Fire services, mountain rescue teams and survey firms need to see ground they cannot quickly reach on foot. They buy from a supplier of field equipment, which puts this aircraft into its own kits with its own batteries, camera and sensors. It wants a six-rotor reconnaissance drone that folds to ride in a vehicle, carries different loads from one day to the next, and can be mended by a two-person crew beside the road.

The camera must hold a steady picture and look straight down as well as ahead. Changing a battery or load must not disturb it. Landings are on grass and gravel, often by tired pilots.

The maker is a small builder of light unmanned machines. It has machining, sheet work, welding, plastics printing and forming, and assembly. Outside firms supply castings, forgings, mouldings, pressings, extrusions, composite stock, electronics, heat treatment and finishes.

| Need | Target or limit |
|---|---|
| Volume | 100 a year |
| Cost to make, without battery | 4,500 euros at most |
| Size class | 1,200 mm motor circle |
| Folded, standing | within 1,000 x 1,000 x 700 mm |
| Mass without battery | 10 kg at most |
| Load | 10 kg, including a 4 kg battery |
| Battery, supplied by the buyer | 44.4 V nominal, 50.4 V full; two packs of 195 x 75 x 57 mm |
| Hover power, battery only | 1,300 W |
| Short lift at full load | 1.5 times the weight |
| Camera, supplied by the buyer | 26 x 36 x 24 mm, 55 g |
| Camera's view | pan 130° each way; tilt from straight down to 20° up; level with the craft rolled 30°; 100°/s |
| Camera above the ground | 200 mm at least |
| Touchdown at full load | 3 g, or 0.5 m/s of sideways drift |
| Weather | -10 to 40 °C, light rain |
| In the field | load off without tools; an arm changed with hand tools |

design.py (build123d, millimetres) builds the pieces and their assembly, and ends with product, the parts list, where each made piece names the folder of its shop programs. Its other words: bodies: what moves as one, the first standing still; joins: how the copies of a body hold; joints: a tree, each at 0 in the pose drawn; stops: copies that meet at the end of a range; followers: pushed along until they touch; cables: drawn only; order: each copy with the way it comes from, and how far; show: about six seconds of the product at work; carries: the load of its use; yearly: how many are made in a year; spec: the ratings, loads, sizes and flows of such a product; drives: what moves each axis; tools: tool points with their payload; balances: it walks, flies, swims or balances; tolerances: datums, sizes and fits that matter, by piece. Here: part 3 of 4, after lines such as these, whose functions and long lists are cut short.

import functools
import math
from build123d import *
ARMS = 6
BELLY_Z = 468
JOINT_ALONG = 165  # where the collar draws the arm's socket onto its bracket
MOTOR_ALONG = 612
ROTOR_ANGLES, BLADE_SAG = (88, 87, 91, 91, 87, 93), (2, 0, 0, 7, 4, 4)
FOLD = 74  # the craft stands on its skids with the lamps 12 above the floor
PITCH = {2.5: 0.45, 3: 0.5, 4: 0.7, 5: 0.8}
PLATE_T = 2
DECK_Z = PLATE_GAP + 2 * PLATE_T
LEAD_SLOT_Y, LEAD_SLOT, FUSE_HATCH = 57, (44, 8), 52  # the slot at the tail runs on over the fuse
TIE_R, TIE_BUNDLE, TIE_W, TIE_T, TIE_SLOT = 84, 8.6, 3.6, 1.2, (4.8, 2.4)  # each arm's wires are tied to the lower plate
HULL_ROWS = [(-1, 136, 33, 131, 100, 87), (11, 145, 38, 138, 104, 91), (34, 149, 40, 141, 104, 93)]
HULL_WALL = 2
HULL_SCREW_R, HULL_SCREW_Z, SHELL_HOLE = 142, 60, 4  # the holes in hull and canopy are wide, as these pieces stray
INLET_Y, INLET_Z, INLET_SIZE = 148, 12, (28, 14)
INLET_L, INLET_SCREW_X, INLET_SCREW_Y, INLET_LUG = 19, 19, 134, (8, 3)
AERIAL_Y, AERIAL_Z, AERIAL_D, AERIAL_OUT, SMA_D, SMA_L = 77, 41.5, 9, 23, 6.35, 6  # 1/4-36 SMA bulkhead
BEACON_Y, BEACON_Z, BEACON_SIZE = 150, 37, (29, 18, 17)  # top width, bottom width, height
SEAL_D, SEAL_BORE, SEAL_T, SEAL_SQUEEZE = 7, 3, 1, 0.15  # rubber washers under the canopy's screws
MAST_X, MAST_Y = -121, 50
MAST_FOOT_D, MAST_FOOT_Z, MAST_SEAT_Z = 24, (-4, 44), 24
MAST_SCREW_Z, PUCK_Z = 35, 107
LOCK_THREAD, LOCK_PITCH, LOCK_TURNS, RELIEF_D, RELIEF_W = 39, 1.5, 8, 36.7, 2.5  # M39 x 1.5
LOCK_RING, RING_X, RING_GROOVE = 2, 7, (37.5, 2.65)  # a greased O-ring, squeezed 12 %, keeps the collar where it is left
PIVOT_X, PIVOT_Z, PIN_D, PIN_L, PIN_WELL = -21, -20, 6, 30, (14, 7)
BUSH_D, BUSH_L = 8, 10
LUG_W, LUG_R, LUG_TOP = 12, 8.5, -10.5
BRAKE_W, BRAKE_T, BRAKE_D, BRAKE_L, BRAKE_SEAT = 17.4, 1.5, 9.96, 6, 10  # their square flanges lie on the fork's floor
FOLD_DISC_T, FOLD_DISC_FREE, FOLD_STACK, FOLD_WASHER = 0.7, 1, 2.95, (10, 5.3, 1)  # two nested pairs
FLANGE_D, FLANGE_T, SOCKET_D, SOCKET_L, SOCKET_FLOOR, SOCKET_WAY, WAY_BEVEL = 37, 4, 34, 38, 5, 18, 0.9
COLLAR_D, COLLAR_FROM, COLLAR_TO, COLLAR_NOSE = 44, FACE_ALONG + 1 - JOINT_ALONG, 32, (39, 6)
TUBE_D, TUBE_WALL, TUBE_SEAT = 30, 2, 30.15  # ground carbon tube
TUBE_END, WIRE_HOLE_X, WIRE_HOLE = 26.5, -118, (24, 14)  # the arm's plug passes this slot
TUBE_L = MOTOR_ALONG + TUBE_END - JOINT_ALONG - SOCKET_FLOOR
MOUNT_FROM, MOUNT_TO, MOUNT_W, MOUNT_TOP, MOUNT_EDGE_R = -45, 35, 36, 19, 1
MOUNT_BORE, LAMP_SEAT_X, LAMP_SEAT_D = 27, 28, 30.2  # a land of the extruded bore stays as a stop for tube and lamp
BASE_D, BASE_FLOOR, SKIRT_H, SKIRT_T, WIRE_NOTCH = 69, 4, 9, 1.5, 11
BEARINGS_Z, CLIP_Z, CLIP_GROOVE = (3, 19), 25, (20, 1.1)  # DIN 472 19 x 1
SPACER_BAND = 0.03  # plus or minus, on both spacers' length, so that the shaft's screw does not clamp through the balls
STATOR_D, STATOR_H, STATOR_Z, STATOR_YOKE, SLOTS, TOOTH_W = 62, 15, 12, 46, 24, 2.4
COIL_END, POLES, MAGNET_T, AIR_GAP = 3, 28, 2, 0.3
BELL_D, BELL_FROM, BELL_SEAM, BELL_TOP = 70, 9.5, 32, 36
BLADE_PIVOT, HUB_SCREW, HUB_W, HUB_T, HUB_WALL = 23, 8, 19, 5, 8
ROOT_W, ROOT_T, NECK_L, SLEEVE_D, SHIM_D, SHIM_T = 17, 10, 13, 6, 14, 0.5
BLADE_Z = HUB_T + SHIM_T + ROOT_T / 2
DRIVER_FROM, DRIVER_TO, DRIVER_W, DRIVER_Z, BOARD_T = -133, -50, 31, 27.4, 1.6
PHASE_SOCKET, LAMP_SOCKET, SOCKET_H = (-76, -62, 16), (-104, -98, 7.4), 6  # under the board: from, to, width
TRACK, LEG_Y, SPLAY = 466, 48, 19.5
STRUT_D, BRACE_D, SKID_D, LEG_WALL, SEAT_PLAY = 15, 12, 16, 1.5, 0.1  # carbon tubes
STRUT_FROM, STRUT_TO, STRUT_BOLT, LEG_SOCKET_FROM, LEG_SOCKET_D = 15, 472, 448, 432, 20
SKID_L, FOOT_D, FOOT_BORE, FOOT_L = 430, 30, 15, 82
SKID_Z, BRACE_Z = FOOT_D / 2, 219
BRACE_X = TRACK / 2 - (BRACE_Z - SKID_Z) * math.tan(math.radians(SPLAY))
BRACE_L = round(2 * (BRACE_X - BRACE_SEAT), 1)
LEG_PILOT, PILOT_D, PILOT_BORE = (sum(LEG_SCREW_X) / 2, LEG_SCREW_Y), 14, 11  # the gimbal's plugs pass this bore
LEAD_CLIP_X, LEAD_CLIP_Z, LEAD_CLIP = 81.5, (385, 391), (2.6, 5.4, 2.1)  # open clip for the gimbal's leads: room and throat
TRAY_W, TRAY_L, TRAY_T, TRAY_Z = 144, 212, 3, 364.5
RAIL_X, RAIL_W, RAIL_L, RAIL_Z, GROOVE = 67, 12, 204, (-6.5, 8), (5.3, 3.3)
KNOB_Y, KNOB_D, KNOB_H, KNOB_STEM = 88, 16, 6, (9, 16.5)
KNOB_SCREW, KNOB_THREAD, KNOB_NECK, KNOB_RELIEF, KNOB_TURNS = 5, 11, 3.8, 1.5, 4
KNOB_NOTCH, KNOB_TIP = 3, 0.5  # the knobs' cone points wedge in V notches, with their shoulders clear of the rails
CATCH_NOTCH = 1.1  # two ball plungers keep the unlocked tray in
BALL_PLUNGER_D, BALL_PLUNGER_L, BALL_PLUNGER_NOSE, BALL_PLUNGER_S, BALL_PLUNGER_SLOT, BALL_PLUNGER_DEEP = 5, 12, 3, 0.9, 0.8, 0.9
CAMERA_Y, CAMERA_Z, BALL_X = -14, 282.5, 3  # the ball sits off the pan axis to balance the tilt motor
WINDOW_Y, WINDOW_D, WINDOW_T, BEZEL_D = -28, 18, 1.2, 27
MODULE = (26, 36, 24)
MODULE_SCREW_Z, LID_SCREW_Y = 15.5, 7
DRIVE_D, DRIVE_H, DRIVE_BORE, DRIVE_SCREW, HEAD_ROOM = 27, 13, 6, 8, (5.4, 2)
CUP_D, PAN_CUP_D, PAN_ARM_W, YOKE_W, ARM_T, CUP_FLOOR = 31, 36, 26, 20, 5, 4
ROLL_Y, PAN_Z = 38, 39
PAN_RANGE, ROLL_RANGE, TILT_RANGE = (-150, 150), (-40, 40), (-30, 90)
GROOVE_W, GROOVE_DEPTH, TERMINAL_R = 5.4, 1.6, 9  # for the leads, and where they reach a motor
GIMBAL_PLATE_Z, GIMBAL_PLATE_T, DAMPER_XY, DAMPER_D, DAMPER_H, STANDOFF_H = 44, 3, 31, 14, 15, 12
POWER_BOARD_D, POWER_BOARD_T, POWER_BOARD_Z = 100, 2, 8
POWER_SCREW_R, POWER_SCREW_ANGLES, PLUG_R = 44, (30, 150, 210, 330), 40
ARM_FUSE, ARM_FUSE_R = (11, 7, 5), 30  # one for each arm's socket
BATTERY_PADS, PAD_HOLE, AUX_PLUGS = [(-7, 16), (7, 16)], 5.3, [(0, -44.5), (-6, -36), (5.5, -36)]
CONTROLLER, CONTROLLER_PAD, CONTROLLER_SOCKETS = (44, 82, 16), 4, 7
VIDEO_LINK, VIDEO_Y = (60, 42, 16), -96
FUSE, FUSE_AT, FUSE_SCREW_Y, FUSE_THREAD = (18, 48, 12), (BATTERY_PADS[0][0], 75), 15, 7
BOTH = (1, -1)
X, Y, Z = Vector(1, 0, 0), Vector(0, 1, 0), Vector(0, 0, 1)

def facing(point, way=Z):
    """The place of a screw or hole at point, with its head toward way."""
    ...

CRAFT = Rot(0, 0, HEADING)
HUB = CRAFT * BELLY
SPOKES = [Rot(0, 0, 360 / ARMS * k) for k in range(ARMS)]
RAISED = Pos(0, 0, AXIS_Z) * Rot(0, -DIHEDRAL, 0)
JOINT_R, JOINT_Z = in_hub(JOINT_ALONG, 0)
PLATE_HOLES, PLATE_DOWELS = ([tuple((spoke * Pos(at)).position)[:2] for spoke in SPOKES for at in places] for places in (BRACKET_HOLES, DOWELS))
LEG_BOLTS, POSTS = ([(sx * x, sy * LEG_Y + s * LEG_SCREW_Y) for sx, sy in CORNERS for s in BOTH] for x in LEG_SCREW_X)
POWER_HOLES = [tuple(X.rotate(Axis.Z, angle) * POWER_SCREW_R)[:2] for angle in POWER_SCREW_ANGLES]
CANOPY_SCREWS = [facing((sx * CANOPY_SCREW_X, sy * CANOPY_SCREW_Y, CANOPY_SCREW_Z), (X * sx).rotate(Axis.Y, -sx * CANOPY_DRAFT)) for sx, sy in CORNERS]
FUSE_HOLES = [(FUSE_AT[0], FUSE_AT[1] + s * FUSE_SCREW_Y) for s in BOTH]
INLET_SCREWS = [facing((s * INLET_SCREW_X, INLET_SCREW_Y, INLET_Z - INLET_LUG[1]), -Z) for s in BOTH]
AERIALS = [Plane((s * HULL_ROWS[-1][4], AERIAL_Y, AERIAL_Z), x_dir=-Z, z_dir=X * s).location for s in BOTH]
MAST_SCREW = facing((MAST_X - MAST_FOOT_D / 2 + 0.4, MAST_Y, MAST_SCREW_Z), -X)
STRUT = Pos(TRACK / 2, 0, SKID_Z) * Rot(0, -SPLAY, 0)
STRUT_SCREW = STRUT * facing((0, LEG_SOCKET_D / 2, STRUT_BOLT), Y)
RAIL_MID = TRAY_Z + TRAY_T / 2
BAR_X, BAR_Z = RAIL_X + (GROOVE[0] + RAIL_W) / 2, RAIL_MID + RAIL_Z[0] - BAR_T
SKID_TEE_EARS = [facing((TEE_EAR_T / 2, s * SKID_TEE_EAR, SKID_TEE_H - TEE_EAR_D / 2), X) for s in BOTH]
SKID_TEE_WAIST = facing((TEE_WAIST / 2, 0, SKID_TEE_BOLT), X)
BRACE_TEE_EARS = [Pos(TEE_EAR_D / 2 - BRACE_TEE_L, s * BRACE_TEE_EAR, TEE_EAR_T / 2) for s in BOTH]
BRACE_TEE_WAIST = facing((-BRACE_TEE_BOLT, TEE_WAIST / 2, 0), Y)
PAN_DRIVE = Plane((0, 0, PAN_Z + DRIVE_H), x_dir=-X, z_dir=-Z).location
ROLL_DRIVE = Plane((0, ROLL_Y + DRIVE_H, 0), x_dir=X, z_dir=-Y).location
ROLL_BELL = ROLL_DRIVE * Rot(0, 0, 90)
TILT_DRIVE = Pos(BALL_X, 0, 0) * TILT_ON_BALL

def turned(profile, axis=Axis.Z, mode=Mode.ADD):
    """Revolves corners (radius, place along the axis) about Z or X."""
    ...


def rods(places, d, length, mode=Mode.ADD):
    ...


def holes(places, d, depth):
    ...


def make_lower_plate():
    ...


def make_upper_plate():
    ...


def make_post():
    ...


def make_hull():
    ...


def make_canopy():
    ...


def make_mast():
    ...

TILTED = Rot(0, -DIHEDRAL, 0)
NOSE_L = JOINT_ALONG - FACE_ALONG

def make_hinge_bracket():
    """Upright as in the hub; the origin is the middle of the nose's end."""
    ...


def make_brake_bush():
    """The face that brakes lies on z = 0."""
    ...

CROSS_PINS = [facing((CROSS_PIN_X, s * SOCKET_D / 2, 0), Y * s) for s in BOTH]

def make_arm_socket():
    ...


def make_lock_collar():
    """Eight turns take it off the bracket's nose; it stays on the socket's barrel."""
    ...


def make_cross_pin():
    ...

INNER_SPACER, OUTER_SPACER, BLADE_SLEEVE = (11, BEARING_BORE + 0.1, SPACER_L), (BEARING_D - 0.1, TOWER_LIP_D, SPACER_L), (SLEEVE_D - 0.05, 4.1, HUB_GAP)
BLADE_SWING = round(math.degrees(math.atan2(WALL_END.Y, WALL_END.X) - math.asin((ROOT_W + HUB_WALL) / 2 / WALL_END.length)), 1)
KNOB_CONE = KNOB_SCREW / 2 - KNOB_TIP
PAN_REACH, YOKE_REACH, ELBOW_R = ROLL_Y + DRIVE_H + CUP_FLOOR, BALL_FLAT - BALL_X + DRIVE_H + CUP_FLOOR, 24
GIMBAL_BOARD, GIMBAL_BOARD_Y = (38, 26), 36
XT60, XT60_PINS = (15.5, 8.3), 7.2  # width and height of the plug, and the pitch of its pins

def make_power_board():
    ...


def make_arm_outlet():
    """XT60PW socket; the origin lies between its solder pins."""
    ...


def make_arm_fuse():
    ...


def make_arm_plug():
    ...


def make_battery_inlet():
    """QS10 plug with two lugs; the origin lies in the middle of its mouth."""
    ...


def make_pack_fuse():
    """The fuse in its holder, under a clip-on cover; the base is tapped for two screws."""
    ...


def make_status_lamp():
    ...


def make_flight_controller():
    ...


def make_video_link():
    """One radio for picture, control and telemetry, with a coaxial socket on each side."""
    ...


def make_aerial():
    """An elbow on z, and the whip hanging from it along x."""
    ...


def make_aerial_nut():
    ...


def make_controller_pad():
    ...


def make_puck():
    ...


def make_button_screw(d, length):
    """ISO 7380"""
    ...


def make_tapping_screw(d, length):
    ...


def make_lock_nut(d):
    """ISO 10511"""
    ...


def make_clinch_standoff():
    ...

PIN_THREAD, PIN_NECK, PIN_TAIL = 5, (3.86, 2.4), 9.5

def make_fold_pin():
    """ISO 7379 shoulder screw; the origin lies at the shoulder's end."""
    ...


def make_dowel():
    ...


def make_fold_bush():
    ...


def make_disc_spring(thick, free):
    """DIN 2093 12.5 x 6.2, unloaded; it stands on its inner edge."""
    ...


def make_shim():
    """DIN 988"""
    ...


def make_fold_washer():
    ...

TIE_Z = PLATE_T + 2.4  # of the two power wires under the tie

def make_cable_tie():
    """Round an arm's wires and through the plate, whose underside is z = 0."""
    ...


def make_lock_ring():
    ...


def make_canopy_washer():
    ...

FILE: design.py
def make_circlip():
    outer = CLIP_GROOVE[0] / 2
    with BuildPart() as clip:
        with BuildSketch():
            Circle(outer)
            with Locations((0, -0.4)):
                Circle(outer - 1.8, mode=Mode.SUBTRACT)
            with Locations(*[(s * 4.2, -6.6) for s in BOTH]):
                Circle(2)
                Circle(0.9, mode=Mode.SUBTRACT)
            Rectangle(4.6, 2 * outer, align=(Align.CENTER, Align.MAX), mode=Mode.SUBTRACT)
        extrude(amount=1)
    return clip.part


def make_skid_plug():
    """Its four ribs are drawn as they lie in the tube."""
    bore = SKID_D / 2 - LEG_WALL
    with BuildPart() as plug:
        turned([(0, 3), (SKID_D / 2, 3), (SKID_D / 2, 0), (bore - 1.2, 0), (bore - 1.2, -11), (0, -11)])
        fillet(plug.faces().sort_by(Axis.Z)[-1].edges(), 1.2)
        rods([Pos(0, 0, -1.5 - 2.4 * i) for i in range(4)], 2 * bore + 0.08, 0.9)
        holes([facing((0, 0, -11), -Z)], 2 * bore - 4.8, 11)
    return plug.part


# Where the copies stand
def each(outer, inner):
    return [a * b for a in outer for b in inner]


def opposite(place, grip):
    """The place of the nut on the screw at place."""
    return place * facing((0, 0, -grip), -Z)


AXES = [HUB * spoke * RAISED for spoke in SPOKES]
JOINTS = each(AXES, [Pos(JOINT_ALONG, 0, 0)])
PODS = each(AXES, [Pos(MOTOR_ALONG, 0, 0)])
MOTORS = each(PODS, [Pos(0, 0, MOUNT_TOP)])
BELLS = [motor * Rot(0, 0, angle) for motor, angle in zip(MOTORS, ROTOR_ANGLES)]
PROPELLERS = each(BELLS, [Pos(0, 0, BELL_TOP)])
BLADES = [hub * Rot(0, 0, turn) * Pos(BLADE_PIVOT, 0, BLADE_Z) * Rot(0, 0, s * sag) for hub, sag in zip(PROPELLERS, BLADE_SAG) for turn, s in zip((0, 180), BOTH)]
LAMPS = each(PODS, [facing((MOUNT_TO, 0, 0), X)])
PLUGS = [HUB * spoke * Pos(PLUG_R, 0, POWER_BOARD_Z + POWER_BOARD_T) for spoke in SPOKES]
SIDES = [CRAFT, CRAFT * Rot(0, 0, 180)]
LEGS = [CRAFT * Pos(0, sy * LEG_Y, 0) * Rot(0, 0, turn) for sy in BOTH for turn in (0, 180)]
SKIDS = each(SIDES, [Pos(TRACK / 2, 0, SKID_Z)])
SKID_ENDS = each(SKIDS, [facing((0, s * SKID_L / 2, 0), Y * s) for s in BOTH])
SKID_TEES, BRACE_TEES = each(LEGS, [STRUT]), each(LEGS, [Pos(BRACE_X, 0, BRACE_Z)])
EAR_SCREWS = each(SKID_TEES, SKID_TEE_EARS) + each(BRACE_TEES, BRACE_TEE_EARS)
WAIST_SCREWS = each(SKID_TEES, [SKID_TEE_WAIST]) + each(BRACE_TEES, [BRACE_TEE_WAIST])
KNOBS = [CRAFT * facing((s * (TRAY_W / 2 - KNOB_NOTCH + KNOB_TIP + KNOB_THREAD), KNOB_Y, RAIL_MID), X * s) for s in BOTH]
CATCHES = [CRAFT * facing((s * (RAIL_X + GROOVE[0]), -LEG_Y, RAIL_MID), X * -s) for s in BOTH]
BALL_BACK = TRAY_W / 2 + math.sqrt(BALL_PLUNGER_NOSE**2 / 4 - CATCH_NOTCH**2) - RAIL_X - GROOVE[0]  # a ball's centre behind its sleeve's mouth
BALL_PRESSED = round(BALL_BACK + BALL_PLUNGER_S - BALL_PLUNGER_NOSE / 2, 2)
# Along the fold pin, from the middle of the lug toward the nut
PINS = each(JOINTS, [facing((PIVOT_X, 0, PIVOT_Z), -Y)])
BRAKE_END = LUG_W / 2 + BRAKE_T + BRAKE_L
STACK_MID, WASHERS_FROM = (BRAKE_END + SHIM_T + share * FOLD_STACK for share in (0.5, 1))
FOLD_SPRINGS = [facing((0, 0, STACK_MID - s * (FOLD_DISC_FREE + i * FOLD_DISC_T)), Z * s) for s, i in ((1, 1), (1, 0), (-1, 0), (-1, 1))]
BRAKES = [Plane((PIVOT_X, s * LUG_W / 2, PIVOT_Z), x_dir=X, z_dir=Y * s).location for s in BOTH]
CAMERA = CRAFT * Pos(0, CAMERA_Y, CAMERA_Z)
BALL = CAMERA * Pos(BALL_X, 0, 0)
STATORS, GIMBAL_BELLS = (each([CAMERA], [PAN_DRIVE, roll, TILT_DRIVE]) for roll in (ROLL_DRIVE, ROLL_BELL))
DAMPER_Z = BAR_Z - STANDOFF_H - DAMPER_H
DECK = HUB * Pos(0, 0, DECK_Z)


def spot(place, x=0.0, y=0.0, z=0.0):
    return [round(v, 3) for v in (place * Pos(x, y, z)).position]


def way(place, x=0.0, y=0.0, z=0.0):
    return [round(v, 6) for v in ((place * Pos(x, y, z)).position - place.position).normalized()]


LEFT, RIGHT, AFT, AHEAD, BELOW = (way(CRAFT, *v) for v in (X, -X, Y, -Y, -Z))


def copies(name, group=0, count=1):
    """The names of one group of a piece's copies, such as the four on one arm."""
    return [f"{name}-{group * count + i + 1}" for i in range(count)]


def copy(name, index=0):
    return f"{name}-{index + 1}"


def blade_name(k, i):
    return copy("Clockwise blade" if k % 2 else "Anticlockwise blade", k // 2 * 2 + i)


# Pieces
BLACK, NYLON, STEEL = "#17181a anodised", "#1c1d20 plastic", "blackened steel"


def made(name, material, finish=BLACK, **more):
    return {name: {"folder": name.lower().replace(" ", "_"), "material": material, "finish": finish, **more}}


def unit(name, sold_as, material, finish, grams, **more):
    return {name: {"bought": sold_as, "material": material, "finish": finish, "grams": grams, **more}}


def thread(male, d, start, end, pitch=None):
    return {"male": male, "d": d, "pitch": pitch or PITCH[d], "from": list(start), "to": list(end)}


ALUMINIUM = "aluminium 6061-T6"
MOTOR = "frameless brushless outrunner motor 6215, 24 slots, 28 poles, 180 KV, 44.4 V, 74 A peak"
GIMBAL_MOTOR = "brushless gimbal motor 2205, hollow shaft, with ball bearings and magnetic encoder, 12 V 1.2 A"
PLUNGER, SHIM = "ball plunger M5 x 12, slot, steel, 6 to 12 N", "shim ring 6 x 12 x 0.5, steel, DIN 988"
STANDARD = {
    "Plate screw": "ISO7380 M3x8", "Leg screw": "ISO7380 M3x12", "Hull screw": "ISO7380 M3x14", "Board screw": "ISO7380 M3x6",
    "Rail screw": "ISO7380 M3x12", "Strut bolt": "ISO7380 M3x25", "Ear screw": "ISO7380 M3x14", "Waist screw": "ISO7380 M3x20",
    "Damper screw": "ISO7380 M3x8", "Mast screw": "ISO7380 M3x8", "Hub screw": "ISO7380 M3x25", "Blade bolt": "ISO7380 M4x20",
    "Shaft screw": "ISO7380 M4x10", "Gimbal screw": "ISO7380 M2.5x8", "Flange screw": "ISO7380 M2.5x6", "Motor screw": "ISO4762 M3x10", "Case screw": "ISO4762 M3x16",
    "Mount screw": "ISO4026 M3x5", "Saddle screw": "TAPPING 2.9x16", "Strap screw": "TAPPING 2.2x13", "Canopy screw": "TAPPING 2.9x9.5",
    "Inlet screw": "TAPPING 2.9x9.5", "Camera screw": "TAPPING 2.2x9.5", "Leg nut": "ISO10511 M3", "Strut nut": "ISO10511 M3",
    "Ear nut": "ISO10511 M3", "Waist nut": "ISO10511 M3", "Fold nut": "ISO10511 M5", "Fold washer": "ISO7089 M5", "Dowel": "ISO2338 3x6",
    "Board standoff": "STANDOFF M3x8", "Bar screw": "ISO7380 M3x8", "Fuse screw": "ISO7380 M3x8",
    "Bearing inner ring": "BEARING 698", "Bearing outer ring": "BEARING 698"}
# The black button and cap screws are of class 10.9
BRIGHT = ("Hull screw", "Blade bolt", "Dowel", "Waist screw", "Ear screw", "Board standoff", "Bearing inner ring", "Bearing outer ring")


def carbon_tube(name, d, wall, length):
    grams = round(math.pi * (d - wall) * wall * length * 0.00155)
    return unit(name, f"carbon fibre tube {d} x {d - 2 * wall:g}, roll-wrapped, twill skin, ground, cut to {length:g}", "carbon fibre laminate", "#232326 plastic", grams)


PIECES = {
    **made("Lower plate", ALUMINIUM), **made("Upper plate", ALUMINIUM), **made("Post", ALUMINIUM, "#a01820 anodised"),
    **made("Hull", "PA12", NYLON), **made("Canopy", "ASA", "#0c0d10 gloss paint"), **made("Mast", ALUMINIUM),
    **made("Lock collar", ALUMINIUM, threads=[thread(False, LOCK_THREAD, (0, 0, COLLAR_FROM), (0, 0, 0), LOCK_PITCH)]),
    **made("Arm socket", "aluminium 7075-T6"), **made("Cross pin", "stainless steel 303", "stainless steel"),
    **made("Hinge bracket", ALUMINIUM, threads=[thread(True, LOCK_THREAD, (0, 0, 0), spot(TILTED, RELIEF_W - NOSE_L), LOCK_PITCH)]),
    **made("Brake bush", "phenolic laminate", "#4a2c18 plastic"), **made("Motor mount", "aluminium 6063-T6"),
    **made("Motor base", ALUMINIUM), **made("Bell cap", ALUMINIUM), **made("Motor shaft", "stainless steel 420", "stainless steel"),
    **made("Inner spacer", "stainless steel 303", "stainless steel"), **made("Outer spacer", "stainless steel 303", "stainless steel"),

    **made("Propeller hub", "aluminium 7075-T6"), **made("Propeller cap", "aluminium 7075-T6"), **made("Blade sleeve", "stainless steel 303", "stainless steel"),
    **made("Anticlockwise blade", "PA6-GF30", "#38363a plastic"), **made("Clockwise blade", "PA6-GF30", "#38363a plastic"),
    **made("Controller case", ALUMINIUM), **made("Controller saddle", "PA12", NYLON), **made("Controller strap", "PA12", NYLON),
    **made("Lamp lens", "PC", "clear"), **made("Lamp board", "FR4", "white plastic"), **made("Power board", "FR4", "black plastic"),
    **made("Leg bracket", "PA12", NYLON), **made("Skid tee", "PA12", NYLON), **made("Brace tee", "PA12", NYLON),
    **carbon_tube("Arm tube", TUBE_D, TUBE_WALL, TUBE_L), **carbon_tube("Strut", STRUT_D, LEG_WALL, STRUT_TO - STRUT_FROM),
    **carbon_tube("Brace", BRACE_D, LEG_WALL, BRACE_L), **carbon_tube("Skid", SKID_D, LEG_WALL, SKID_L),
    **made("Foot", "foam", "black foam"), **made("Tray", ALUMINIUM), **made("Cross bar", ALUMINIUM),
    **made("Rail", "aluminium 6063-T6", threads=[thread(False, KNOB_SCREW, (RAIL_W, s * KNOB_Y, 0), (GROOVE[0], s * KNOB_Y, 0)) for s in BOTH]),
    **made("Tray knob", "aluminium 7075-T6", threads=[thread(True, KNOB_SCREW, (0, 0, KNOB_CONE - KNOB_THREAD), (0, 0, -KNOB_RELIEF))]),
    **made("Gimbal base", "PA12", NYLON), **made("Pan arm", "PA12", NYLON), **made("Roll yoke", "PA12", NYLON),
    **made("Camera shell", "PA12", NYLON), **made("Camera lid", "PA12", NYLON),
    **{name: {"bought": size, "finish": "stainless steel" if name in BRIGHT else STEEL} for name, size in STANDARD.items()},
    **unit("Stator stack", MOTOR, "laminated silicon steel", "steel", 98), **unit("Stator winding", MOTOR, "copper", "copper", 70),
    **unit("Magnet ring", MOTOR, "steel ring with neodymium magnets", STEEL, 100),
    **unit("Circlip", "bore circlip DIN 472 19 x 1", "spring steel", STEEL, 0.8, flexible=True),
    **unit("Fold bush", "wrapped composite bush 6 x 8 x 10", "mild steel strip with sintered bronze and PTFE lining", "tin-plated steel", 1.65),
    **unit("Blade washer", "PTFE shim for folding propellers, 6.1 x 14 x 0.5", "PTFE", "white plastic", 0.14),
    **unit("Blade shim", SHIM, "steel", "steel", 0.33), **unit("Fold shim", SHIM, "steel", "steel", 0.33),
    **unit("Fold pin", "shoulder screw 6 x 30, M5, ISO 7379, 12.9", "alloy steel 12.9", STEEL, 10.4, threads=[thread(True, PIN_THREAD, (0, 0, -PIN_NECK[1]), (0, 0, -PIN_TAIL))]),
    **unit("Fold spring", "disc spring DIN 2093 A, 12.5 x 6.2 x 0.7, 660 N", "stainless spring steel", "stainless steel", 0.51, flexible=True),
    **unit("Shaft washer", "large or penny washer ISO7093 M4, 12 x 1, zinc steel", "mild steel", "zinc steel", 0.77),
    **unit("Cable tie", "cable tie 3.6 x 140, nylon, 180 N", "pa66", NYLON, 0.71, flexible=True),
    **unit("Tray catch", PLUNGER, "mild steel", STEEL, 1.4, threads=[thread(True, BALL_PLUNGER_D, (0, 0, -BALL_PLUNGER_L), (0, 0, 0))]),
    **unit("Catch ball", PLUNGER, "hardened steel", "steel", 0.11),
    **unit("Blade spring", "disc spring DIN 2093 C, 12.5 x 6.2 x 0.35, 151 N", "stainless spring steel", "stainless steel", 0.25, flexible=True),
    "Lock ring": {"bought": "ORING 34x2", "material": "rubber NBR", "finish": "black rubber"},
    **unit("Speed controller", "sensorless speed controller board, 12S, 80 A, coated, with current sensor and telemetry, motor and lamp sockets, and thermal pads",
           "FR4", "green plastic", 36),
    **unit("Arm fuse", "high-current surface-mount fuse 60 A 75 V DC", "FR4", "white plastic", 1.2),
    **unit("Arm outlet", "XT60PW board socket, 60 A", "nylon", "#e8b818 plastic", 4), **unit("Arm plug", "XT60 cable plug, 60 A", "nylon", "#e8b818 plastic", 4),
    **unit("Battery inlet", "QS10 anti-spark plug with mounting lugs, 500 V 180 A, 400 A peak", "nylon", "#f09a14 plastic", 34),
    **unit("Pack fuse", "bolt-down fuse 150 A 58 V in an insulated holder", "nylon", NYLON, 24,
           threads=[thread(False, 3, (0, s * FUSE_SCREW_Y, 0), (0, s * FUSE_SCREW_Y, FUSE_THREAD)) for s in BOTH]),
    **unit("Status lamp", "LED status lamp module with buzzer, 5 V 0.5 W", "PC", "#b8bcc0 plastic", 5),
    **unit("Flight controller", "flight controller with gyroscopes, accelerometers and barometer, 5 V 3 W", "aluminium", "aluminium", 75),
    **unit("Controller pad", "self-adhesive damping foam pad 40 x 20 x 4", "foam", "grey foam", 1),
    **unit("Video link", "2.4 GHz digital link for video, control and telemetry, two aerial sockets, 5 V 6 W", "aluminium", "aluminium", 75),
    **unit("Aerial", "2.4 GHz elbow whip aerial, sleeve dipole, with SMA bulkhead plug", "brass", NYLON, 10, threads=[thread(True, SMA_D, (0, 0, -SMA_L), (0, 0, 0), 0.7)]),
    **unit("Aerial nut", "SMA bulkhead nut 1/4-36, 8 across flats", "brass", "brass", 0.4, threads=[thread(False, SMA_D, (0, 0, 0), (0, 0, 2), 0.7)]),
    **unit("Satellite puck", "GNSS receiver with compass, 5 V 0.5 W", "ABS", "#f1ede2 plastic", 42),
    **unit("Canopy washer", "EPDM sealing washer 3 x 7 x 1", "rubber EPDM", "black rubber", 0.04),
    **unit("Skid plug", "tube end plug or cap, plug for tube dia. 16 x 1-2", "polyethylene", NYLON, 1),
    **unit("Gimbal standoff", "hexagon standoff M3 x 12, female-female, 5.5 across flats", "aluminium", BLACK, 0.6, threads=[thread(False, 3, (0, 0, 0), (0, 0, STANDOFF_H))]),
    **unit("Damper", "hollow gimbal damping ball 14 x 15, 0.5 N/mm, M3 stud and tapped hole", "silicone", "black rubber", 2,
           threads=[thread(False, 3, (0, 0, 0), (0, 0, 6.5)), thread(True, 3, (0, 0, DAMPER_H), (0, 0, DAMPER_H + 5))]),
    **unit("Gimbal stator", GIMBAL_MOTOR, "aluminium", BLACK, 15, threads=[thread(False, 2.5, (s * DRIVE_SCREW, 0, 0), (s * DRIVE_SCREW, 0, 5)) for s in BOTH]),
    **unit("Gimbal rotor", GIMBAL_MOTOR, "aluminium", BLACK, 12, threads=[thread(False, 2.5, (s * DRIVE_SCREW, 0, DRIVE_H), (s * DRIVE_SCREW, 0, DRIVE_H - 4)) for s in BOTH]),
    **unit("Gimbal controller", "three-axis gimbal controller board, 12 V 5 A", "FR4", "black plastic", 8),
    **unit("Camera module", "zoom camera module with inertial sensor, 12 V 2 W", "aluminium", "black plastic", 55,
           threads=[thread(False, 2.5, (MODULE[0] / 2, s * LID_SCREW_Y, 0), (MODULE[0] / 2 - 5, s * LID_SCREW_Y, 0)) for s in BOTH]),
    **unit("Camera window", "coated glass window 18 x 1.2", "glass", "clear", 0.8)}

# Bodies, joins and joints
ON_ARM = {"Arm socket": 1, "Fold bush": 1, "Cross pin": 2, "Arm tube": 1, "Motor mount": 1, "Mount screw": 4, "Motor base": 1, "Motor screw": 4,
          "Bearing outer ring": 2, "Outer spacer": 1, "Circlip": 1, "Stator stack": 1, "Stator winding": 1, "Controller saddle": 1, "Controller strap": 1,
          "Strap screw": 2, "Speed controller": 1, "Controller case": 1, "Case screw": 2, "Saddle screw": 2, "Lamp board": 1, "Lamp lens": 1}
ON_ROTOR = {"Motor shaft": 1, "Bearing inner ring": 2, "Inner spacer": 1, "Bell cap": 1, "Magnet ring": 1, "Shaft screw": 1, "Shaft washer": 1, "Propeller hub": 1,
            "Propeller cap": 1, "Hub screw": 2, "Blade bolt": 2, "Blade sleeve": 2, "Blade washer": 4, "Blade shim": 2, "Blade spring": 2}
GIMBAL_SCREWS = [copies(name, group, 2) for group in range(4) for name in ("Gimbal screw", "Flange screw")]  # base and bell of each motor, then the lid
bodies = {"frame": ["Lower plate-1"], "tray": ["Tray-1"],
          "pan arm": ["Pan arm-1", "Gimbal rotor-1", "Gimbal stator-2", *GIMBAL_SCREWS[1], *GIMBAL_SCREWS[2]],
          "roll yoke": ["Roll yoke-1", "Gimbal rotor-2", "Gimbal stator-3", *GIMBAL_SCREWS[3], *GIMBAL_SCREWS[4]],
          "camera": ["Camera shell-1", "Gimbal rotor-3", "Camera lid-1", "Camera module-1", "Camera window-1", *copies("Camera screw", 0, 2), *GIMBAL_SCREWS[5], *GIMBAL_SCREWS[6]]}
joints = [{"name": name, "type": "hinge", "on": on, "moves": moves, "at": spot(CAMERA), "axis": axis, "range": list(limits)} for name, on, moves, axis, limits in (
    ("pan", "frame", "pan arm", [0, 0, 1], PAN_RANGE), ("roll", "pan arm", "roll yoke", AFT, ROLL_RANGE), ("tilt", "roll yoke", "camera", LEFT, TILT_RANGE))]
drives = [{"joint": name, "by": [copy("Gimbal stator", i), copy("Gimbal rotor", i)], "rated": 0.06, "peak": 0.15, "speed": 120, "brake": False} for i, name in enumerate(("pan", "roll", "tilt"))]
# Glue is epoxy in the arms and motors, neutral silicone at lamps and window, and foam tape under the electronics
# Every machine screw without a lock nut has threadlocker, which is not listed
joins = [["Flight controller-1", "Controller pad-1", "glue"], ["Flight controller-1", "Controller pad-2", "glue"],
         *[[name, "Upper plate-1", "glue"] for name in ("Controller pad-1", "Controller pad-2", "Video link-1")],
         ["Status lamp-1", "Hull-1", "glue"], ["Satellite puck-1", "Mast-1", "glue"],
         ["Gimbal controller-1", "Gimbal base-1", "glue"], ["Camera window-1", "Camera shell-1", "glue"]]
# With its knobs undone the tray draws out toward the tail, past the ball catches
joints += [{"name": "tray", "type": "slide", "on": "frame", "moves": "tray", "at": spot(CRAFT, z=RAIL_MID), "axis": AFT, "range": [0, TRAY_L], "comes_out": True,
            "after": {f"knob {n}": 360 * KNOB_TURNS for n in (1, 2)}, "holds_by": ["Tray knob-1", "Tray-1"]}]
stops, followers = [{"joint": "tray", "at": 0, "between": ["Tray-1", "Rail-1"]}], []
for i, side in enumerate((LEFT, RIGHT)):
    knob, catch = f"knob {i + 1}", f"catch {i + 1}"
    bodies.update({knob: copies("Tray knob", i), catch: copies("Catch ball", i)})
    joints += [{"name": knob, "type": "screw", "on": "frame", "moves": knob, "at": spot(KNOBS[i]), "axis": side, "pitch": PITCH[KNOB_SCREW],
                "range": [0, 360 * (KNOB_THREAD // PITCH[KNOB_SCREW])], "comes_out": True},
               {"name": catch, "type": "slide", "on": "frame", "moves": catch, "at": spot(CATCHES[i]), "axis": side, "range": [-BALL_PRESSED, BALL_PLUNGER_S - BALL_PRESSED]}]
    followers += [{"joint": catch, "between": [copy("Catch ball", i), "Tray-1"], "toward": -1}]
for i in range(4):
    joins += [[copy("Board standoff", i), "Lower plate-1", "press"], [copy("Foot", i), copy("Skid", i // 2), "press"], [copy("Skid plug", i), copy("Skid", i // 2), "press"],
              [copy("Skid tee", i), copy("Strut", i), "clamp"], [copy("Skid tee", i), copy("Skid", i % 2), "clamp"],
              [copy("Brace tee", i), copy("Strut", i), "clamp"], [copy("Brace tee", i), copy("Brace", i // 2), "clamp"]]
for k in range(ARMS):
    n = k + 1
    bodies[f"arm {n}"] = [name for piece, count in ON_ARM.items() for name in copies(piece, k, count)]
    bodies[f"collar {n}"] = copies("Lock collar", k) + copies("Lock ring", k)
    bodies[f"rotor {n}"] = [name for piece, count in ON_ROTOR.items() for name in copies(piece, k, count)]
    joins += [[copy(a, k), copy(b, k), how] for a, b, how in (
        ("Fold bush", "Arm socket", "press"), ("Arm tube", "Arm socket", "glue"), ("Motor mount", "Arm tube", "glue"), ("Stator stack", "Motor base", "glue"),
        ("Magnet ring", "Bell cap", "press"), ("Motor shaft", "Bell cap", "press"), ("Lamp lens", "Motor mount", "glue"), ("Lamp board", "Lamp lens", "glue"),
        ("Circlip", "Motor base", "snap"), ("Controller strap", "Arm tube", "clamp"), ("Arm plug", "Arm outlet", "press"))]
    joins += [[copy("Arm outlet", k), "Power board-1", "solder"], [copy("Arm fuse", k), "Power board-1", "solder"], [copy("Cable tie", k), "Lower plate-1", "tie"]]
    joins += [[name, copy(seat, k), how] for piece, seat, how in (("Bearing outer ring", "Motor base", "press"), ("Dowel", "Hinge bracket", "press"), ("Cross pin", "Arm socket", "glue"))
              for name in copies(piece, k, 2)]
    joints += [
        {"name": f"fold {n}", "type": "hinge", "on": "frame", "moves": f"arm {n}", "at": spot(JOINTS[k], PIVOT_X, 0, PIVOT_Z), "axis": way(JOINTS[k], y=1), "range": [0, FOLD],
         "after": {f"lock {n}": 360 * LOCK_TURNS, f"blade {n}a": 180 - ROTOR_ANGLES[k] - BLADE_SAG[k], f"blade {n}b": BLADE_SAG[k] - ROTOR_ANGLES[k]},
         "holds_by": [copy("Brake bush", 2 * k), copy("Arm socket", k)]},
        {"name": f"lock {n}", "type": "screw", "on": f"arm {n}", "moves": f"collar {n}", "at": spot(JOINTS[k]), "axis": way(JOINTS[k], x=1),
         "pitch": LOCK_PITCH, "range": [0, 360 * LOCK_TURNS], "comes_out": True},
        {"name": f"rotor {n}", "type": "hinge", "on": f"arm {n}", "moves": f"rotor {n}", "at": spot(MOTORS[k]), "axis": way(MOTORS[k], z=1)}]
    stops += [{"joint": f"fold {n}", "at": at, "between": [copy("Arm socket", k), copy("Hinge bracket", k)]} for at in (0, FOLD)]
    # 0.053 N m an ampere: 30 A continuous, 74 A peak
    drives += [{"joint": f"rotor {n}", "by": [copy("Stator stack", k), copy("Magnet ring", k)], "rated": 1.6, "peak": 3.9, "speed": 5600 * 6, "brake": False}]
    for i, letter in enumerate("ab"):
        name, swing = f"blade {n}{letter}", [s * BLADE_SWING - BOTH[i] * BLADE_SAG[k] for s in (-1, 1)]
        bodies[name] = [blade_name(k, i)]
        joints += [{"name": name, "type": "hinge", "on": f"rotor {n}", "moves": name, "at": spot(BLADES[2 * k + i]), "axis": way(MOTORS[k], z=1),
                    "range": swing, "holds_by": [copy("Blade washer", 4 * k + 2 * i + 1), blade_name(k, i)]}]
        stops += [{"joint": name, "at": at, "between": [blade_name(k, i), copy("Propeller hub", k)]} for at in swing]


# Order of assembly
def put(names, side=(0, 0, 1), travel=40):
    return {"put": [names] if isinstance(names, str) else names, "from": list(side), "travel": travel}


def aside(name, steps, side=(0, 0, 1), travel=60):
    """Builds a group by itself, then brings it in."""
    return [{"group": name, "steps": steps}, put("@" + name, side, travel)]


def arm_steps(k):
    def these(name):
        return copies(name, k, {**ON_ARM, **ON_ROTOR}.get(name, 1))
    out, left, right, up, down = (way(PODS[k], *v) for v in (X, Y, -Y, Z, -Z))
    outer, inner, washers = these("Bearing outer ring"), these("Bearing inner ring"), these("Blade washer")
    bell = [{"put": these("Bell cap")}, put(these("Motor shaft"), up), put(these("Magnet ring"), down)]
    motor = [{"put": these("Motor base")}, put([outer[0], inner[0]], up), put(these("Outer spacer") + these("Inner spacer"), up), put([outer[1], inner[1]], up),
             put(these("Circlip"), up), put(these("Stator stack") + these("Stator winding"), up), *aside(f"bell {k + 1}", bell, up),
             put(these("Shaft washer"), down), put(these("Shaft screw"), down)]
    propeller = [{"put": these("Propeller hub")}, put(these("Blade sleeve"), up), put(washers[::2], up), put([blade_name(k, 0), blade_name(k, 1)], up),
                 put(washers[1::2], up), put(these("Blade shim"), up), put(these("Blade spring"), up), put(these("Propeller cap"), up), put(these("Blade bolt"), up)]
    collar = [{"put": these("Lock collar")}, put(these("Lock ring"), out)]
    arm = [{"put": these("Arm socket")}, put(these("Fold bush"), left), put(these("Arm tube"), out, 50), put(these("Cross pin")[0], left, 10), put(these("Cross pin")[1], right, 10),
           *aside(f"collar {k + 1}", collar, out, TUBE_L + 30), put(these("Motor mount"), out, 90),
           put(these("Mount screw")[::2], left, 15), put(these("Mount screw")[1::2], right, 15),
           *aside(f"motor {k + 1}", motor, up), put(these("Motor screw"), up),
           put(these("Controller saddle"), up), put(these("Controller strap"), down), put(these("Strap screw"), down),
           put(these("Speed controller"), up), put(these("Controller case"), up), put(these("Case screw") + these("Saddle screw"), up),
           put(these("Lamp board"), out), put(these("Lamp lens"), out), *aside(f"propeller {k + 1}", propeller, up), put(these("Hub screw"), up)]
    on_pin = [copy("Fold shim", k), *copies("Fold spring", k, 4), *copies("Fold washer", k, 2), copy("Fold nut", k)]
    return [*aside(f"arm {k + 1}", arm, out), put(copy("Fold pin", k), left, 45), *[put(name, right, 15) for name in on_pin], {"put": copies("Cable tie", k), "in_place": "tied"}]


def bracket_steps(k):
    """The brake bushes go into the fork's cheeks from inside."""
    inward = [Vector(way(JOINTS[k], y=-s)) * (BRAKE_L + 0.3) for s in BOTH]
    bushes = [{"put": [name], "path": [list(step), list(Vector(way(JOINTS[k], z=-1)) * 25)]} for name, step in zip(copies("Brake bush", k, 2), inward)]
    return aside(f"bracket {k + 1}", [{"put": copies("Hinge bracket", k)}, put(copies("Dowel", k, 2), BELOW, 10), *bushes], travel=70)


def bolted(screw, nut, place):
    return [put(screw, way(place, z=1), 30), put(nut, way(place, z=-1), 12)]


def tee_steps(tee):
    """Closes the three clamp screws of a tee: the skids' tees come first, then the braces'."""
    return [*bolted(copies("Ear screw", tee, 2), copies("Ear nut", tee, 2), EAR_SCREWS[2 * tee]), *bolted(copy("Waist screw", tee), copy("Waist nut", tee), WAIST_SCREWS[tee])]


def leg_frame_steps(f):
    steps = [{"put": copies("Brace", f)}]
    for i in (2 * f, 2 * f + 1):
        along = way(SKID_TEES[i], z=1)
        steps += [put(copy("Brace tee", i), way(LEGS[i], x=1)), put(copy("Strut", i), along, 240), put(copy("Leg bracket", i), along),
                  *bolted(copy("Strut bolt", i), copy("Strut nut", i), LEGS[i] * STRUT_SCREW), *tee_steps(4 + i)]
    return [*aside(f"leg frame {f + 1}", steps, BELOW), put(copies("Leg screw", f, 8), BELOW, 15),
            put(copies("Leg nut", f, 4), travel=12), put(copies("Post", f, 4), travel=12)]


def skid_steps(s):
    ends = [2 * s, 2 * s + 1]
    steps = [{"put": copies("Skid", s)}, put(copy("Skid tee", s), AFT, 200), put(copy("Skid tee", s + 2), AHEAD, 200),
             *[put(copy(name, i), way(SKID_ENDS[i], z=1), 90) for name in ("Foot", "Skid plug") for i in ends]]
    return [*aside(f"skid {s + 1}", steps, way(SKID_TEES[s], z=-1)), *tee_steps(s), *tee_steps(s + 2),
            put(copy("Rail", s), AHEAD, 200), put(copies("Rail screw", s, 2) + copies("Rail screw", s + 2, 2), way(SIDES[s], x=1), 40)]


def drive_steps(i, side):
    return [put([copy("Gimbal stator", i), copy("Gimbal rotor", i)], side, 20), put(GIMBAL_SCREWS[2 * i], [-v for v in side], 12)]


camera_steps = [{"put": ["Camera shell-1"]}, put("Camera window-1", AHEAD), put(["Gimbal stator-3", "Gimbal rotor-3"], RIGHT), put(GIMBAL_SCREWS[5], LEFT, 50),
                put("Camera module-1", LEFT, 50), put(copies("Camera screw", 0, 2), LEFT, 50), put("Camera lid-1", LEFT), put(GIMBAL_SCREWS[6], LEFT)]
gimbal_steps = [{"put": ["Gimbal base-1"]}, put("Gimbal controller-1"), put(copies("Damper", 0, 4)), put(copies("Damper screw", 0, 4), BELOW), put(copies("Gimbal standoff", 0, 4)),
                *drive_steps(0, BELOW), put("Pan arm-1", BELOW), put(GIMBAL_SCREWS[1], BELOW, 12),
                *drive_steps(1, AHEAD), put("Roll yoke-1", AHEAD, 90), put(GIMBAL_SCREWS[3], AHEAD, 12),
                *aside("camera", camera_steps, LEFT, 80), put(GIMBAL_SCREWS[4], RIGHT, 12), put(copies("Cross bar", 0, 2)), put(copies("Bar screw", 0, 4))]
hull_steps = [{"put": ["Hull-1"]}, put("Aerial-1", LEFT), put("Aerial nut-1", RIGHT), put("Aerial-2", RIGHT), put("Aerial nut-2", LEFT)]
order = [{"put": ["Lower plate-1"]}, put(copies("Board standoff", 0, 4), BELOW), *leg_frame_steps(0), *leg_frame_steps(1),
         *aside("power board", [{"put": ["Power board-1"]}, put(copies("Arm outlet", 0, ARMS) + copies("Arm fuse", 0, ARMS)), *[put(copy("Arm plug", k), way(PLUGS[k], x=1), 12) for k in range(ARMS)]]),
         put(copies("Board screw", 0, 4)), put("Pack fuse-1"), put(copies("Fuse screw", 0, 2), BELOW, 12),
         *[step for k in range(ARMS) for step in bracket_steps(k)], put(copies("Plate screw", 0, 4 * ARMS), BELOW, 12),
         put("Upper plate-1"), put([copy("Plate screw", i) for i in range(4 * ARMS, 8 * ARMS + len(POSTS))]),
         put([*copies("Controller pad", 0, 2), "Video link-1"]), put("Flight controller-1"),
         *aside("hull", hull_steps, travel=100), put(copies("Hull screw", 0, ARMS)), put("Status lamp-1", AFT), put("Battery inlet-1", BELOW), put(copies("Inlet screw", 0, 2), BELOW),
         *skid_steps(0), *skid_steps(1), *aside("gimbal", gimbal_steps, AHEAD, 230), put(copies("Bar screw", 1, 4), BELOW, 12),
         put("Tray-1", AFT, 230), put("Tray knob-1", LEFT, 14), put("Tray knob-2", RIGHT, 14),
         *[put([copy("Tray catch", s), copy("Catch ball", s)], side, 16) for s, side in enumerate((LEFT, RIGHT))], *[step for k in range(ARMS) for step in arm_steps(k)],
         put("Canopy-1"), *[put(copy(name, i), way(HUB * place, z=1), 12) for i, place in enumerate(CANOPY_SCREWS) for name in ("Canopy washer", "Canopy screw")],
         put("Mast-1"), put("Mast screw-1", RIGHT, 12), put("Satellite puck-1")]

# Electrics
# Pack rail: 44.4 V (50.4 V full) from two protected 6S packs, 195 x 75 x 57, strapped on edge to the tray. They count as load and are left out
#   Each speed controller measures its current and reports it; the flight controller holds their sum to 120 A for 10 s, which lifts 1.8 times the greatest weight.
#   Pulling the plug is the hard stop. Each of six XT60 outlets, behind its own 60 A fuse, feeds one 80 A speed controller by a 12 AWG pair: 5 to 8 A hovering, 20 A at that limit, 60 A for a moment.
#   The pair and the signal lead are tied to the lower plate and cross the fold in a stiff braided sleeve, which pushes them back into the tube as the arm is spread.
#   A speed controller drives its motor by three plugged 14 AWG phase wires (74 A peak; sensorless, no brake) and its lamp by a plugged 12 V 0.1 A pair.
#   Its throttle and telemetry share the signal lead from the flight controller; it cuts out when that signal stops, or on the radio's kill command.
# 12 V rail: 5 A, fused step-down converter on the power board, to the gimbal controller alone (3.8 A with all three motors at their peak, and the camera).
#   The gimbal controller drives and reads the pan, roll and tilt motors and their encoders, and feeds the camera, by a ribbon
# 5 V rail: 5 A, second fused converter, to the video link (1.2 A) and the flight controller (0.6 A), with the pack's voltage on a third core. The flight
#   controller feeds and reads the satellite puck and the status lamp (0.2 A), and takes its commands from the video link, which has a coaxial lead to each whip.
SIGNAL_D, ARM_WIRE_D, LOOM_D, PACK_WIRE_D, PHASE_D, GIMBAL_LEAD_D, COAX_D = 2.4, 4.2, 10, 7.2, 2.6, 0.8, 2.5
BOARD_TOP, SOCKET_Z = POWER_BOARD_Z + POWER_BOARD_T, DECK_Z + CONTROLLER_PAD + CONTROLLER[2] / 2
SOCKET_PITCH, TWIST_R, TWIST_PITCH = (CONTROLLER[0] - 6) / CONTROLLER_SOCKETS, 9.5, 80
LOOM_WIRE_R, LOOM_TO = 2.4, 45


def via(body, place, *stations):
    """A cable's stations, each a point and a direction in the coordinates of place."""
    return [[body, spot(place, *point), way(place, *toward)] for point, toward in stations]


def in_frame(*stations):
    return via("frame", HUB, *stations)


def cable(d, colour, *runs):
    return {"d": d, "finish": f"{colour} rubber", "through": [station for run in runs for station in run]}


def socket(number, end):
    """One of the flight controller's sockets, at its tail (1) or nose (-1) end."""
    return (number * SOCKET_PITCH, end * (CONTROLLER[1] / 2 - 1.5), SOCKET_Z), Y * end


def slot(x, end, toward=-Z):
    return (x, end * LEAD_SLOT_Y, DECK_Z - PLATE_T / 2), toward


def wound(x, radius, angle, lean=0.0):
    side = Y.rotate(Axis.X, angle)
    return X * x + side * radius, X + side.rotate(Axis.X, 90) * lean


def over_fold(k, radius=0.0, phase=0.0):
    """The sleeve's way through bracket and socket, or that of a wire in it."""
    off = Y.rotate(Axis.X, phase) * radius
    return (via("frame", JOINTS[k], (off + (-60, 0, -6.5), X + Z * 0.25), (off + (-30, 0, 0), X))
            + via(f"arm {k + 1}", JOINTS[k], wound(SOCKET_FLOOR, radius, phase), wound(LOOM_TO, radius, phase)))


def along_arm(k, phase, rise_x, rise_y):
    """Under the tie, over the fold, in a loose coil along the tube that holds 45 mm for the 30 that folding takes, and up to the speed controller."""
    tied = Vector(TIE_R, 0, TIE_Z + 0.7) + Y.rotate(Axis.X, phase) * LOOM_WIRE_R
    twist = [wound(LOOM_TO + 30 + i * TWIST_PITCH / 4, TWIST_R, phase + 45 + 90 * i, 2 * math.pi * TWIST_R / TWIST_PITCH) for i in range(10)]
    return (via("frame", HUB * SPOKES[k], (tied, X)) + over_fold(k, LOOM_WIRE_R, phase) + via(f"arm {k + 1}", JOINTS[k], *twist)
            + via(f"arm {k + 1}", PODS[k], ((WIRE_HOLE_X + rise_x - 16, rise_y, -5), X), ((WIRE_HOLE_X + rise_x, rise_y, 11), Z), ((WIRE_HOLE_X + rise_x, rise_y, DRIVER_Z), Z)))


def arch(x, start, end):
    """A pack lead that rises from one terminal and comes down on another; each is given by y and z."""
    level = max(start[1], end[1])
    crown = [((x, y, level + ARCH_R), -Y) for y in sorted({start[0] - ARCH_R, end[0] + ARCH_R}, reverse=True)]
    return in_frame(((x, *start), Z), *crown, ((x, end[0], level), -Z), ((x, *end), -Z))


(PLUS_X, PAD_Y), MINUS_X, ARCH_R = BATTERY_PADS[0], BATTERY_PADS[1][0], 22
INLET_TOP, BOARD_PAD = (INLET_SCREW_Y, INLET_Z + INLET_SIZE[1] / 2), (PAD_Y, BOARD_TOP)
FUSE_IN, FUSE_OUT = ((FUSE_AT[1] + s * FUSE_SCREW_Y, PLATE_T + FUSE[2]) for s in BOTH)
cables = [cable(PACK_WIRE_D, "red", arch(PLUS_X, INLET_TOP, FUSE_IN)), cable(PACK_WIRE_D, "red", arch(PLUS_X, FUSE_OUT, BOARD_PAD)),
          cable(PACK_WIRE_D, "black", arch(MINUS_X, INLET_TOP, BOARD_PAD))]
for k, (number, end) in enumerate(((3, 1), (2, 1), (-2, 1), (-3, -1), (-2, -1), (2, -1))):
    arm, plugged_z = f"arm {k + 1}", DRIVER_Z - SOCKET_H / 2
    cables += [cable(ARM_WIRE_D, colour, via("frame", PLUGS[k], ((24, s * XT60_PINS / 2, XT60[1] / 2), X)), along_arm(k, 90 - s * 110, 0, s * 2.2)) for s, colour in zip(BOTH, ("red", "black"))]
    cables += [cable(SIGNAL_D, "white", in_frame(socket(number, end), slot(number * SOCKET_PITCH, end)), via("frame", HUB * SPOKES[k], ((TIE_R - 18, 0, 23), X - Z)), along_arm(k, 90, -3.9, 0)),
               cable(LOOM_D, "black", over_fold(k)),
               cable(SIGNAL_D, "black", via(arm, PODS[k], ((LAMP_SOCKET[0], 0, plugged_z), -X), ((LAMP_SOCKET[0] - 8, 0, plugged_z - 8), -Z), ((LAMP_SOCKET[0] - 8, 0, 10), -Z),
                                            ((LAMP_SOCKET[0] + 2, 0, 0), X), ((LAMP_SEAT_X, 0, 0), X)))]
    cables += [cable(PHASE_D, "black", via(arm, PODS[k], ((PHASE_SOCKET[1], y, plugged_z), X), ((-BASE_D / 2, y, DRIVER_Z - PHASE_D / 2), X),
                                           ((-STATOR_D / 2 + 5, y, MOUNT_TOP + STATOR_Z - COIL_END - PHASE_D / 2), X))) for y in (-3, 0, 3)]

VIDEO_SOCKETS = [(x, VIDEO_Y + VIDEO_LINK[1] / 2 - 1.5, DECK_Z + VIDEO_LINK[2] / 2) for x in (-18, 0, 18)]
GIMBAL_BOARD_AT = Vector(0, CAMERA_Y + GIMBAL_BOARD_Y, CAMERA_Z + GIMBAL_PLATE_Z + GIMBAL_PLATE_T + BOARD_T + 2.5 - BELLY_Z)


def to_gimbal(side, shift):
    """Down through a leg bracket's pilot and its clip, outside the rail, clear of tray and pack, and to its plug on the gimbal controller."""
    x, y, under = side * LEG_PILOT[0], shift + side * (LEG_PILOT[1] - LEG_Y), BAR_Z - BELLY_Z
    return in_frame(((x, y, 10), -Z), ((x, y, -8), -Z), ((side * LEAD_CLIP_X, y, LEAD_CLIP_Z[1] - BELLY_Z + 8), -Z), ((side * LEAD_CLIP_X, y, under), -Z),
                    ((side * 48, shift + 10, under - 20), X * -side + Y * 0.4 * (side > 0)), (GIMBAL_BOARD_AT + (side * 18, shift - 3.5, 0), X * -side))


cables += [cable(SIGNAL_D, "black", *runs) for runs in (
    [in_frame(socket(0, 1), slot(0, 1), ((0, LEAD_SLOT_Y + 20, BEACON_Z + 1), Y), ((0, BEACON_Y - 15, BEACON_Z), Y), ((0, BEACON_Y - 6, BEACON_Z), Y))],
    [in_frame(socket(-3, 1), slot(-3 * SOCKET_PITCH, 1), ((-45, MAST_Y - 4, 34), -X), ((MAST_X + 26, MAST_Y, MAST_SEAT_Z - 11), -X),
              ((MAST_X + 12, MAST_Y, MAST_SEAT_Z - 11), -X), ((MAST_X, MAST_Y, MAST_SEAT_Z + 1), Z), ((MAST_X, MAST_Y, PUCK_Z), Z))],
    [in_frame(socket(0, -1), (VIDEO_SOCKETS[1], -Y))],
    [in_frame(socket(1, -1), slot(SOCKET_PITCH, -1), ((*AUX_PLUGS[0], BOARD_TOP + 8), -Z), ((*AUX_PLUGS[0], BOARD_TOP), -Z))],
    [in_frame((VIDEO_SOCKETS[2], Y), slot(18, -1), ((*AUX_PLUGS[1], BOARD_TOP + 8), -Z), ((*AUX_PLUGS[1], BOARD_TOP), -Z))],
    [in_frame(((*AUX_PLUGS[2], BOARD_TOP), Z), ((*AUX_PLUGS[2], BOARD_TOP + 12), Z), ((36, -30, 38), X)), to_gimbal(1, 0)],
    [in_frame(socket(-1, -1), slot(-SOCKET_PITCH, -1), ((-46, -14, 36), Y - X * 0.5)), to_gimbal(-1, 1.3)],
    [in_frame((VIDEO_SOCKETS[0], Y), slot(-18, -1), ((-50, -16, 36), Y - X * 0.5)), to_gimbal(-1, -1.3)])]

LINK_Z = DECK_Z + VIDEO_LINK[2] / 2
cables += [cable(COAX_D, "grey", in_frame(((s * (VIDEO_LINK[0] / 2 + SMA_L), VIDEO_Y, LINK_Z), X * s), ((s * 48, VIDEO_Y + 12, LINK_Z), Y), ((s * 48, -25, LINK_Z), Y), ((s * 52, 25, AERIAL_Z), Y),
                                          ((s * 70, 64, AERIAL_Z), Y + X * s * 0.5), ((s * 84, AERIAL_Y, AERIAL_Z), X * s), ((s * (HULL_ROWS[-1][4] - SMA_L), AERIAL_Y, AERIAL_Z), X * s)))
           for s in BOTH]

GROOVE_Z, GROOVE_BACK, GROOVE_Y, GROOVE_X = (v - GROOVE_DEPTH / 2 for v in (PAN_Z, PAN_REACH, ROLL_Y, YOKE_REACH))
PAN_TOP, TURN_R = PAN_Z + DRIVE_H + CUP_FLOOR, 2.6


def gimbal_lead(strand, stages):
    """One strand of the ribbon that runs in the grooves of pan arm and roll yoke; it ends on the motor after so many stages, or on the camera."""
    v = strand * GIMBAL_LEAD_D
    start = via("frame", CAMERA, ((v, GIMBAL_BOARD_Y - 10, GIMBAL_PLATE_Z + GIMBAL_PLATE_T + BOARD_T + 4.5), Z), ((v, 20, PAN_TOP + 2 + (stages > 0)), -Y))
    route = [("frame", PAN_DRIVE, []),
             ("pan arm", ROLL_DRIVE, [((v, 0, GROOVE_Z + TURN_R), -Z), ((v, TURN_R, GROOVE_Z), Y), ((v, PAN_REACH - ELBOW_R, GROOVE_Z), Y), ((v, GROOVE_BACK, PAN_Z - ELBOW_R), -Z)]),
             ("roll yoke", TILT_DRIVE, [((0, GROOVE_Y + TURN_R, v), -Y), ((-TURN_R, GROOVE_Y, v), -X), ((ELBOW_R - 2 - YOKE_REACH, GROOVE_Y, v), -X), ((-GROOVE_X, ROLL_Y - ELBOW_R + 2, v), -Y)])]
    for stage, (body, drive, stations) in enumerate(route[:stages + 1]):
        # the strand turns in to the motor's terminal, or goes on through its hollow shaft
        y, side = TERMINAL_R * (stage == stages), (drive.inverse() * Pos(stations[-1][0] if stations else (v, 0, 0))).position.X
        depth = GROOVE_DEPTH / 2 - CUP_FLOOR if stations else -CUP_FLOOR - 2 - (stages > 0)
        start += via(body, CAMERA, *stations) + via(body, CAMERA * drive, ((side, y + TURN_R, depth), -Y), ((side, y, depth + TURN_R), Z), ((side, y, 0 if y else 3), Z))
    return start + (via("camera", BALL, ((-MODULE[0] / 2, 0, v), X)) if stages == len(route) else [])


cables += [cable(GIMBAL_LEAD_D, colour, gimbal_lead(s * strand, stages)) for stages, strand in enumerate((1.5, 2.5, 1.5, 0.5)) for s, colour in zip(BOTH, ("red", "black"))]

ROTORS = {f"rotor {k + 1}": -1 if k % 2 else 1 for k in range(ARMS)}
UNLOCKED = {name: value for joint in joints if joint["name"].startswith("fold") for name, value in joint["after"].items()}
FLUNG_OUT = {f"blade {k + 1}{letter}": -s * sag for k, sag in enumerate(BLADE_SAG) for letter, s in zip("ab", BOTH) if sag}


def spinning(turns, **gimbal):
    return {**{name: 360 * turns * hand for name, hand in ROTORS.items()}, **FLUNG_OUT, **gimbal}

product = {
    "name": "Six-rotor reconnaissance drone", "yearly": 100, "balances": True,
    "pieces": PIECES, "bodies": bodies, "joins": joins, "joints": joints, "stops": stops, "followers": followers, "drives": drives, "order": order, "cables": cables,
    "tools": [{"on": "Tray-1", "at": [0, 0, TRAY_Z + TRAY_T], "payload_kg": 10}, {"on": "Camera window-1", "at": spot(BALL, y=WINDOW_Y), "payload_kg": 0}],
    "carries": [{"on": ["Tray-1"], "newtons": 100}],
    "tolerances": {name: {"general": "ISO 2768-mK", "datums": [[(d + bore) / 4, 0, 0], [seat / 2, 0, length / 2]], "features": [{"at": [(d + bore) / 4, 0, length], "place": SPACER_BAND}]}
                   for name, (d, bore, length), seat in (("Inner spacer", INNER_SPACER, INNER_SPACER[1]), ("Outer spacer", OUTER_SPACER, OUTER_SPACER[0]))},
    "show": [{"light": True, "seconds": 0.2}, {"move": spinning(1), "seconds": 0.7},
             {"move": spinning(4, pan=80, tilt=45, roll=-20), "seconds": 1.2, "steady": True},
             {"move": spinning(8, pan=-80, tilt=75, roll=20), "seconds": 1.6, "steady": True},
             {"move": spinning(10, pan=0, tilt=0, roll=0), "seconds": 1},
             {"move": UNLOCKED, "seconds": 0.8}, {"move": {f"fold {k + 1}": FOLD for k in range(ARMS)}, "seconds": 1}],
    "spec": {"grams": 8500, "volts": 44.4, "watts": 1300,
             "loads": [{"on": "Propeller cap-1", "newtons": 130, "way": way(MOTORS[0], z=1)}]}}

if __name__ == "__main__":
    def placed(piece, places):
        return [place * piece for place in places]

    nut, short_screw, leg_screw, long_screw, tapper = make_lock_nut(3), make_button_screw(3, 8), make_button_screw(3, 12), make_button_screw(3, 20), make_tapping_screw(2.9, 9.5)
    assembly = Compound(children=[
        HUB * make_lower_plate(),  # Lower plate-1
        DECK * Pos(0, 0, -PLATE_T) * make_upper_plate(),  # Upper plate-1
        *placed(make_post(), [HUB * Pos(*at, PLATE_T) for at in POSTS]),  # Post
        *placed(short_screw, [HUB * facing((*at, 0), -Z) for at in PLATE_HOLES] + [DECK * Pos(at) for at in PLATE_HOLES + POSTS]),  # Plate screw
        HUB * make_hull(),  # Hull-1
        *placed(make_button_screw(3, 14), [HUB * spoke * Pos(HULL_SCREW_R, 0, HULL_SCREW_Z) for spoke in SPOKES]),  # Hull screw
        HUB * make_canopy(),  # Canopy-1
        *placed(make_canopy_washer(), each([HUB], CANOPY_SCREWS)),  # Canopy washer
        *placed(tapper, [HUB * place * Pos(0, 0, SEAL_T - SEAL_SQUEEZE) for place in CANOPY_SCREWS]),  # Canopy screw
        HUB * Pos(MAST_X, MAST_Y, MAST_SEAT_Z) * make_mast(),  # Mast-1
        HUB * MAST_SCREW * short_screw,  # Mast screw-1
        HUB * Pos(MAST_X, MAST_Y, PUCK_Z) * make_puck(),  # Satellite puck-1
        HUB * Pos(0, INLET_Y, INLET_Z) * make_battery_inlet(),  # Battery inlet-1
        *placed(tapper, each([HUB], INLET_SCREWS)),  # Inlet screw
        HUB * Plane((0, BEACON_Y - 6, BEACON_Z), x_dir=-X, z_dir=Y).location * make_status_lamp(),  # Status lamp-1
        *placed(make_aerial(), each([HUB], AERIALS)),  # Aerial
        *placed(make_aerial_nut(), [HUB * opposite(place, HULL_WALL) for place in AERIALS]),  # Aerial nut
        *placed(make_clinch_standoff(), [HUB * Pos(at) for at in POWER_HOLES]),  # Board standoff
        HUB * Pos(0, 0, POWER_BOARD_Z) * make_power_board(),  # Power board-1
        *placed(make_button_screw(3, 6), [HUB * Pos(*at, POWER_BOARD_Z + POWER_BOARD_T) for at in POWER_HOLES]),  # Board screw
        HUB * Pos(*FUSE_AT, PLATE_T) * make_pack_fuse(),  # Pack fuse-1
        *placed(short_screw, [HUB * facing((*at, 0), -Z) for at in FUSE_HOLES]),  # Fuse screw
        *placed(make_arm_outlet(), PLUGS),  # Arm outlet
        *placed(make_arm_fuse(), [HUB * spoke * Pos(ARM_FUSE_R, 0, BOARD_TOP) for spoke in SPOKES]),  # Arm fuse
        *placed(make_arm_plug(), PLUGS),  # Arm plug
        *placed(make_controller_pad(), [DECK * Pos(0, s * (CONTROLLER[1] / 2 - 14), 0) for s in BOTH]),  # Controller pad
        DECK * Pos(0, 0, CONTROLLER_PAD) * make_flight_controller(),  # Flight controller-1
        DECK * Pos(0, VIDEO_Y, 0) * make_video_link(),  # Video link-1
        *placed(make_hinge_bracket(), [HUB * spoke * Pos(JOINT_R, 0, JOINT_Z) for spoke in SPOKES]),  # Hinge bracket
        *placed(make_dowel(), [HUB * Pos(at) for at in PLATE_DOWELS]),  # Dowel
        *placed(make_cable_tie(), [HUB * spoke * Pos(TIE_R, 0, 0) for spoke in SPOKES]),  # Cable tie
        *placed(make_brake_bush(), each(JOINTS, BRAKES)),  # Brake bush
        *placed(make_fold_pin(), each(PINS, [facing((0, 0, PIN_L - BRAKE_END), -Z)])),  # Fold pin
        *placed(make_shim(), each(PINS, [Pos(0, 0, BRAKE_END)])),  # Fold shim
        *placed(make_disc_spring(FOLD_DISC_T, FOLD_DISC_FREE), each(PINS, FOLD_SPRINGS)),  # Fold spring
        *placed(make_fold_washer(), each(PINS, [Pos(0, 0, WASHERS_FROM + i * FOLD_WASHER[2]) for i in range(2)])),  # Fold washer
        *placed(make_lock_nut(PIN_THREAD), each(PINS, [Pos(0, 0, WASHERS_FROM + 2 * FOLD_WASHER[2])])),  # Fold nut
        *placed(make_fold_bush(), each(JOINTS, [facing((PIVOT_X, -BUSH_L / 2, PIVOT_Z), Y)])),  # Fold bush
        *placed(make_arm_socket(), JOINTS),  # Arm socket
        *placed(make_lock_collar(), each(JOINTS, [Rot(0, 90, 0)])),  # Lock collar
        *placed(make_lock_ring(), each(JOINTS, [facing((RING_X + RING_GROOVE[1] / 2, 0, 0), X)])),  # Lock ring
        *placed(make_cross_pin(), each(JOINTS, [place * Pos(0, 0, -0.2) for place in CROSS_PINS])),  # Cross pin
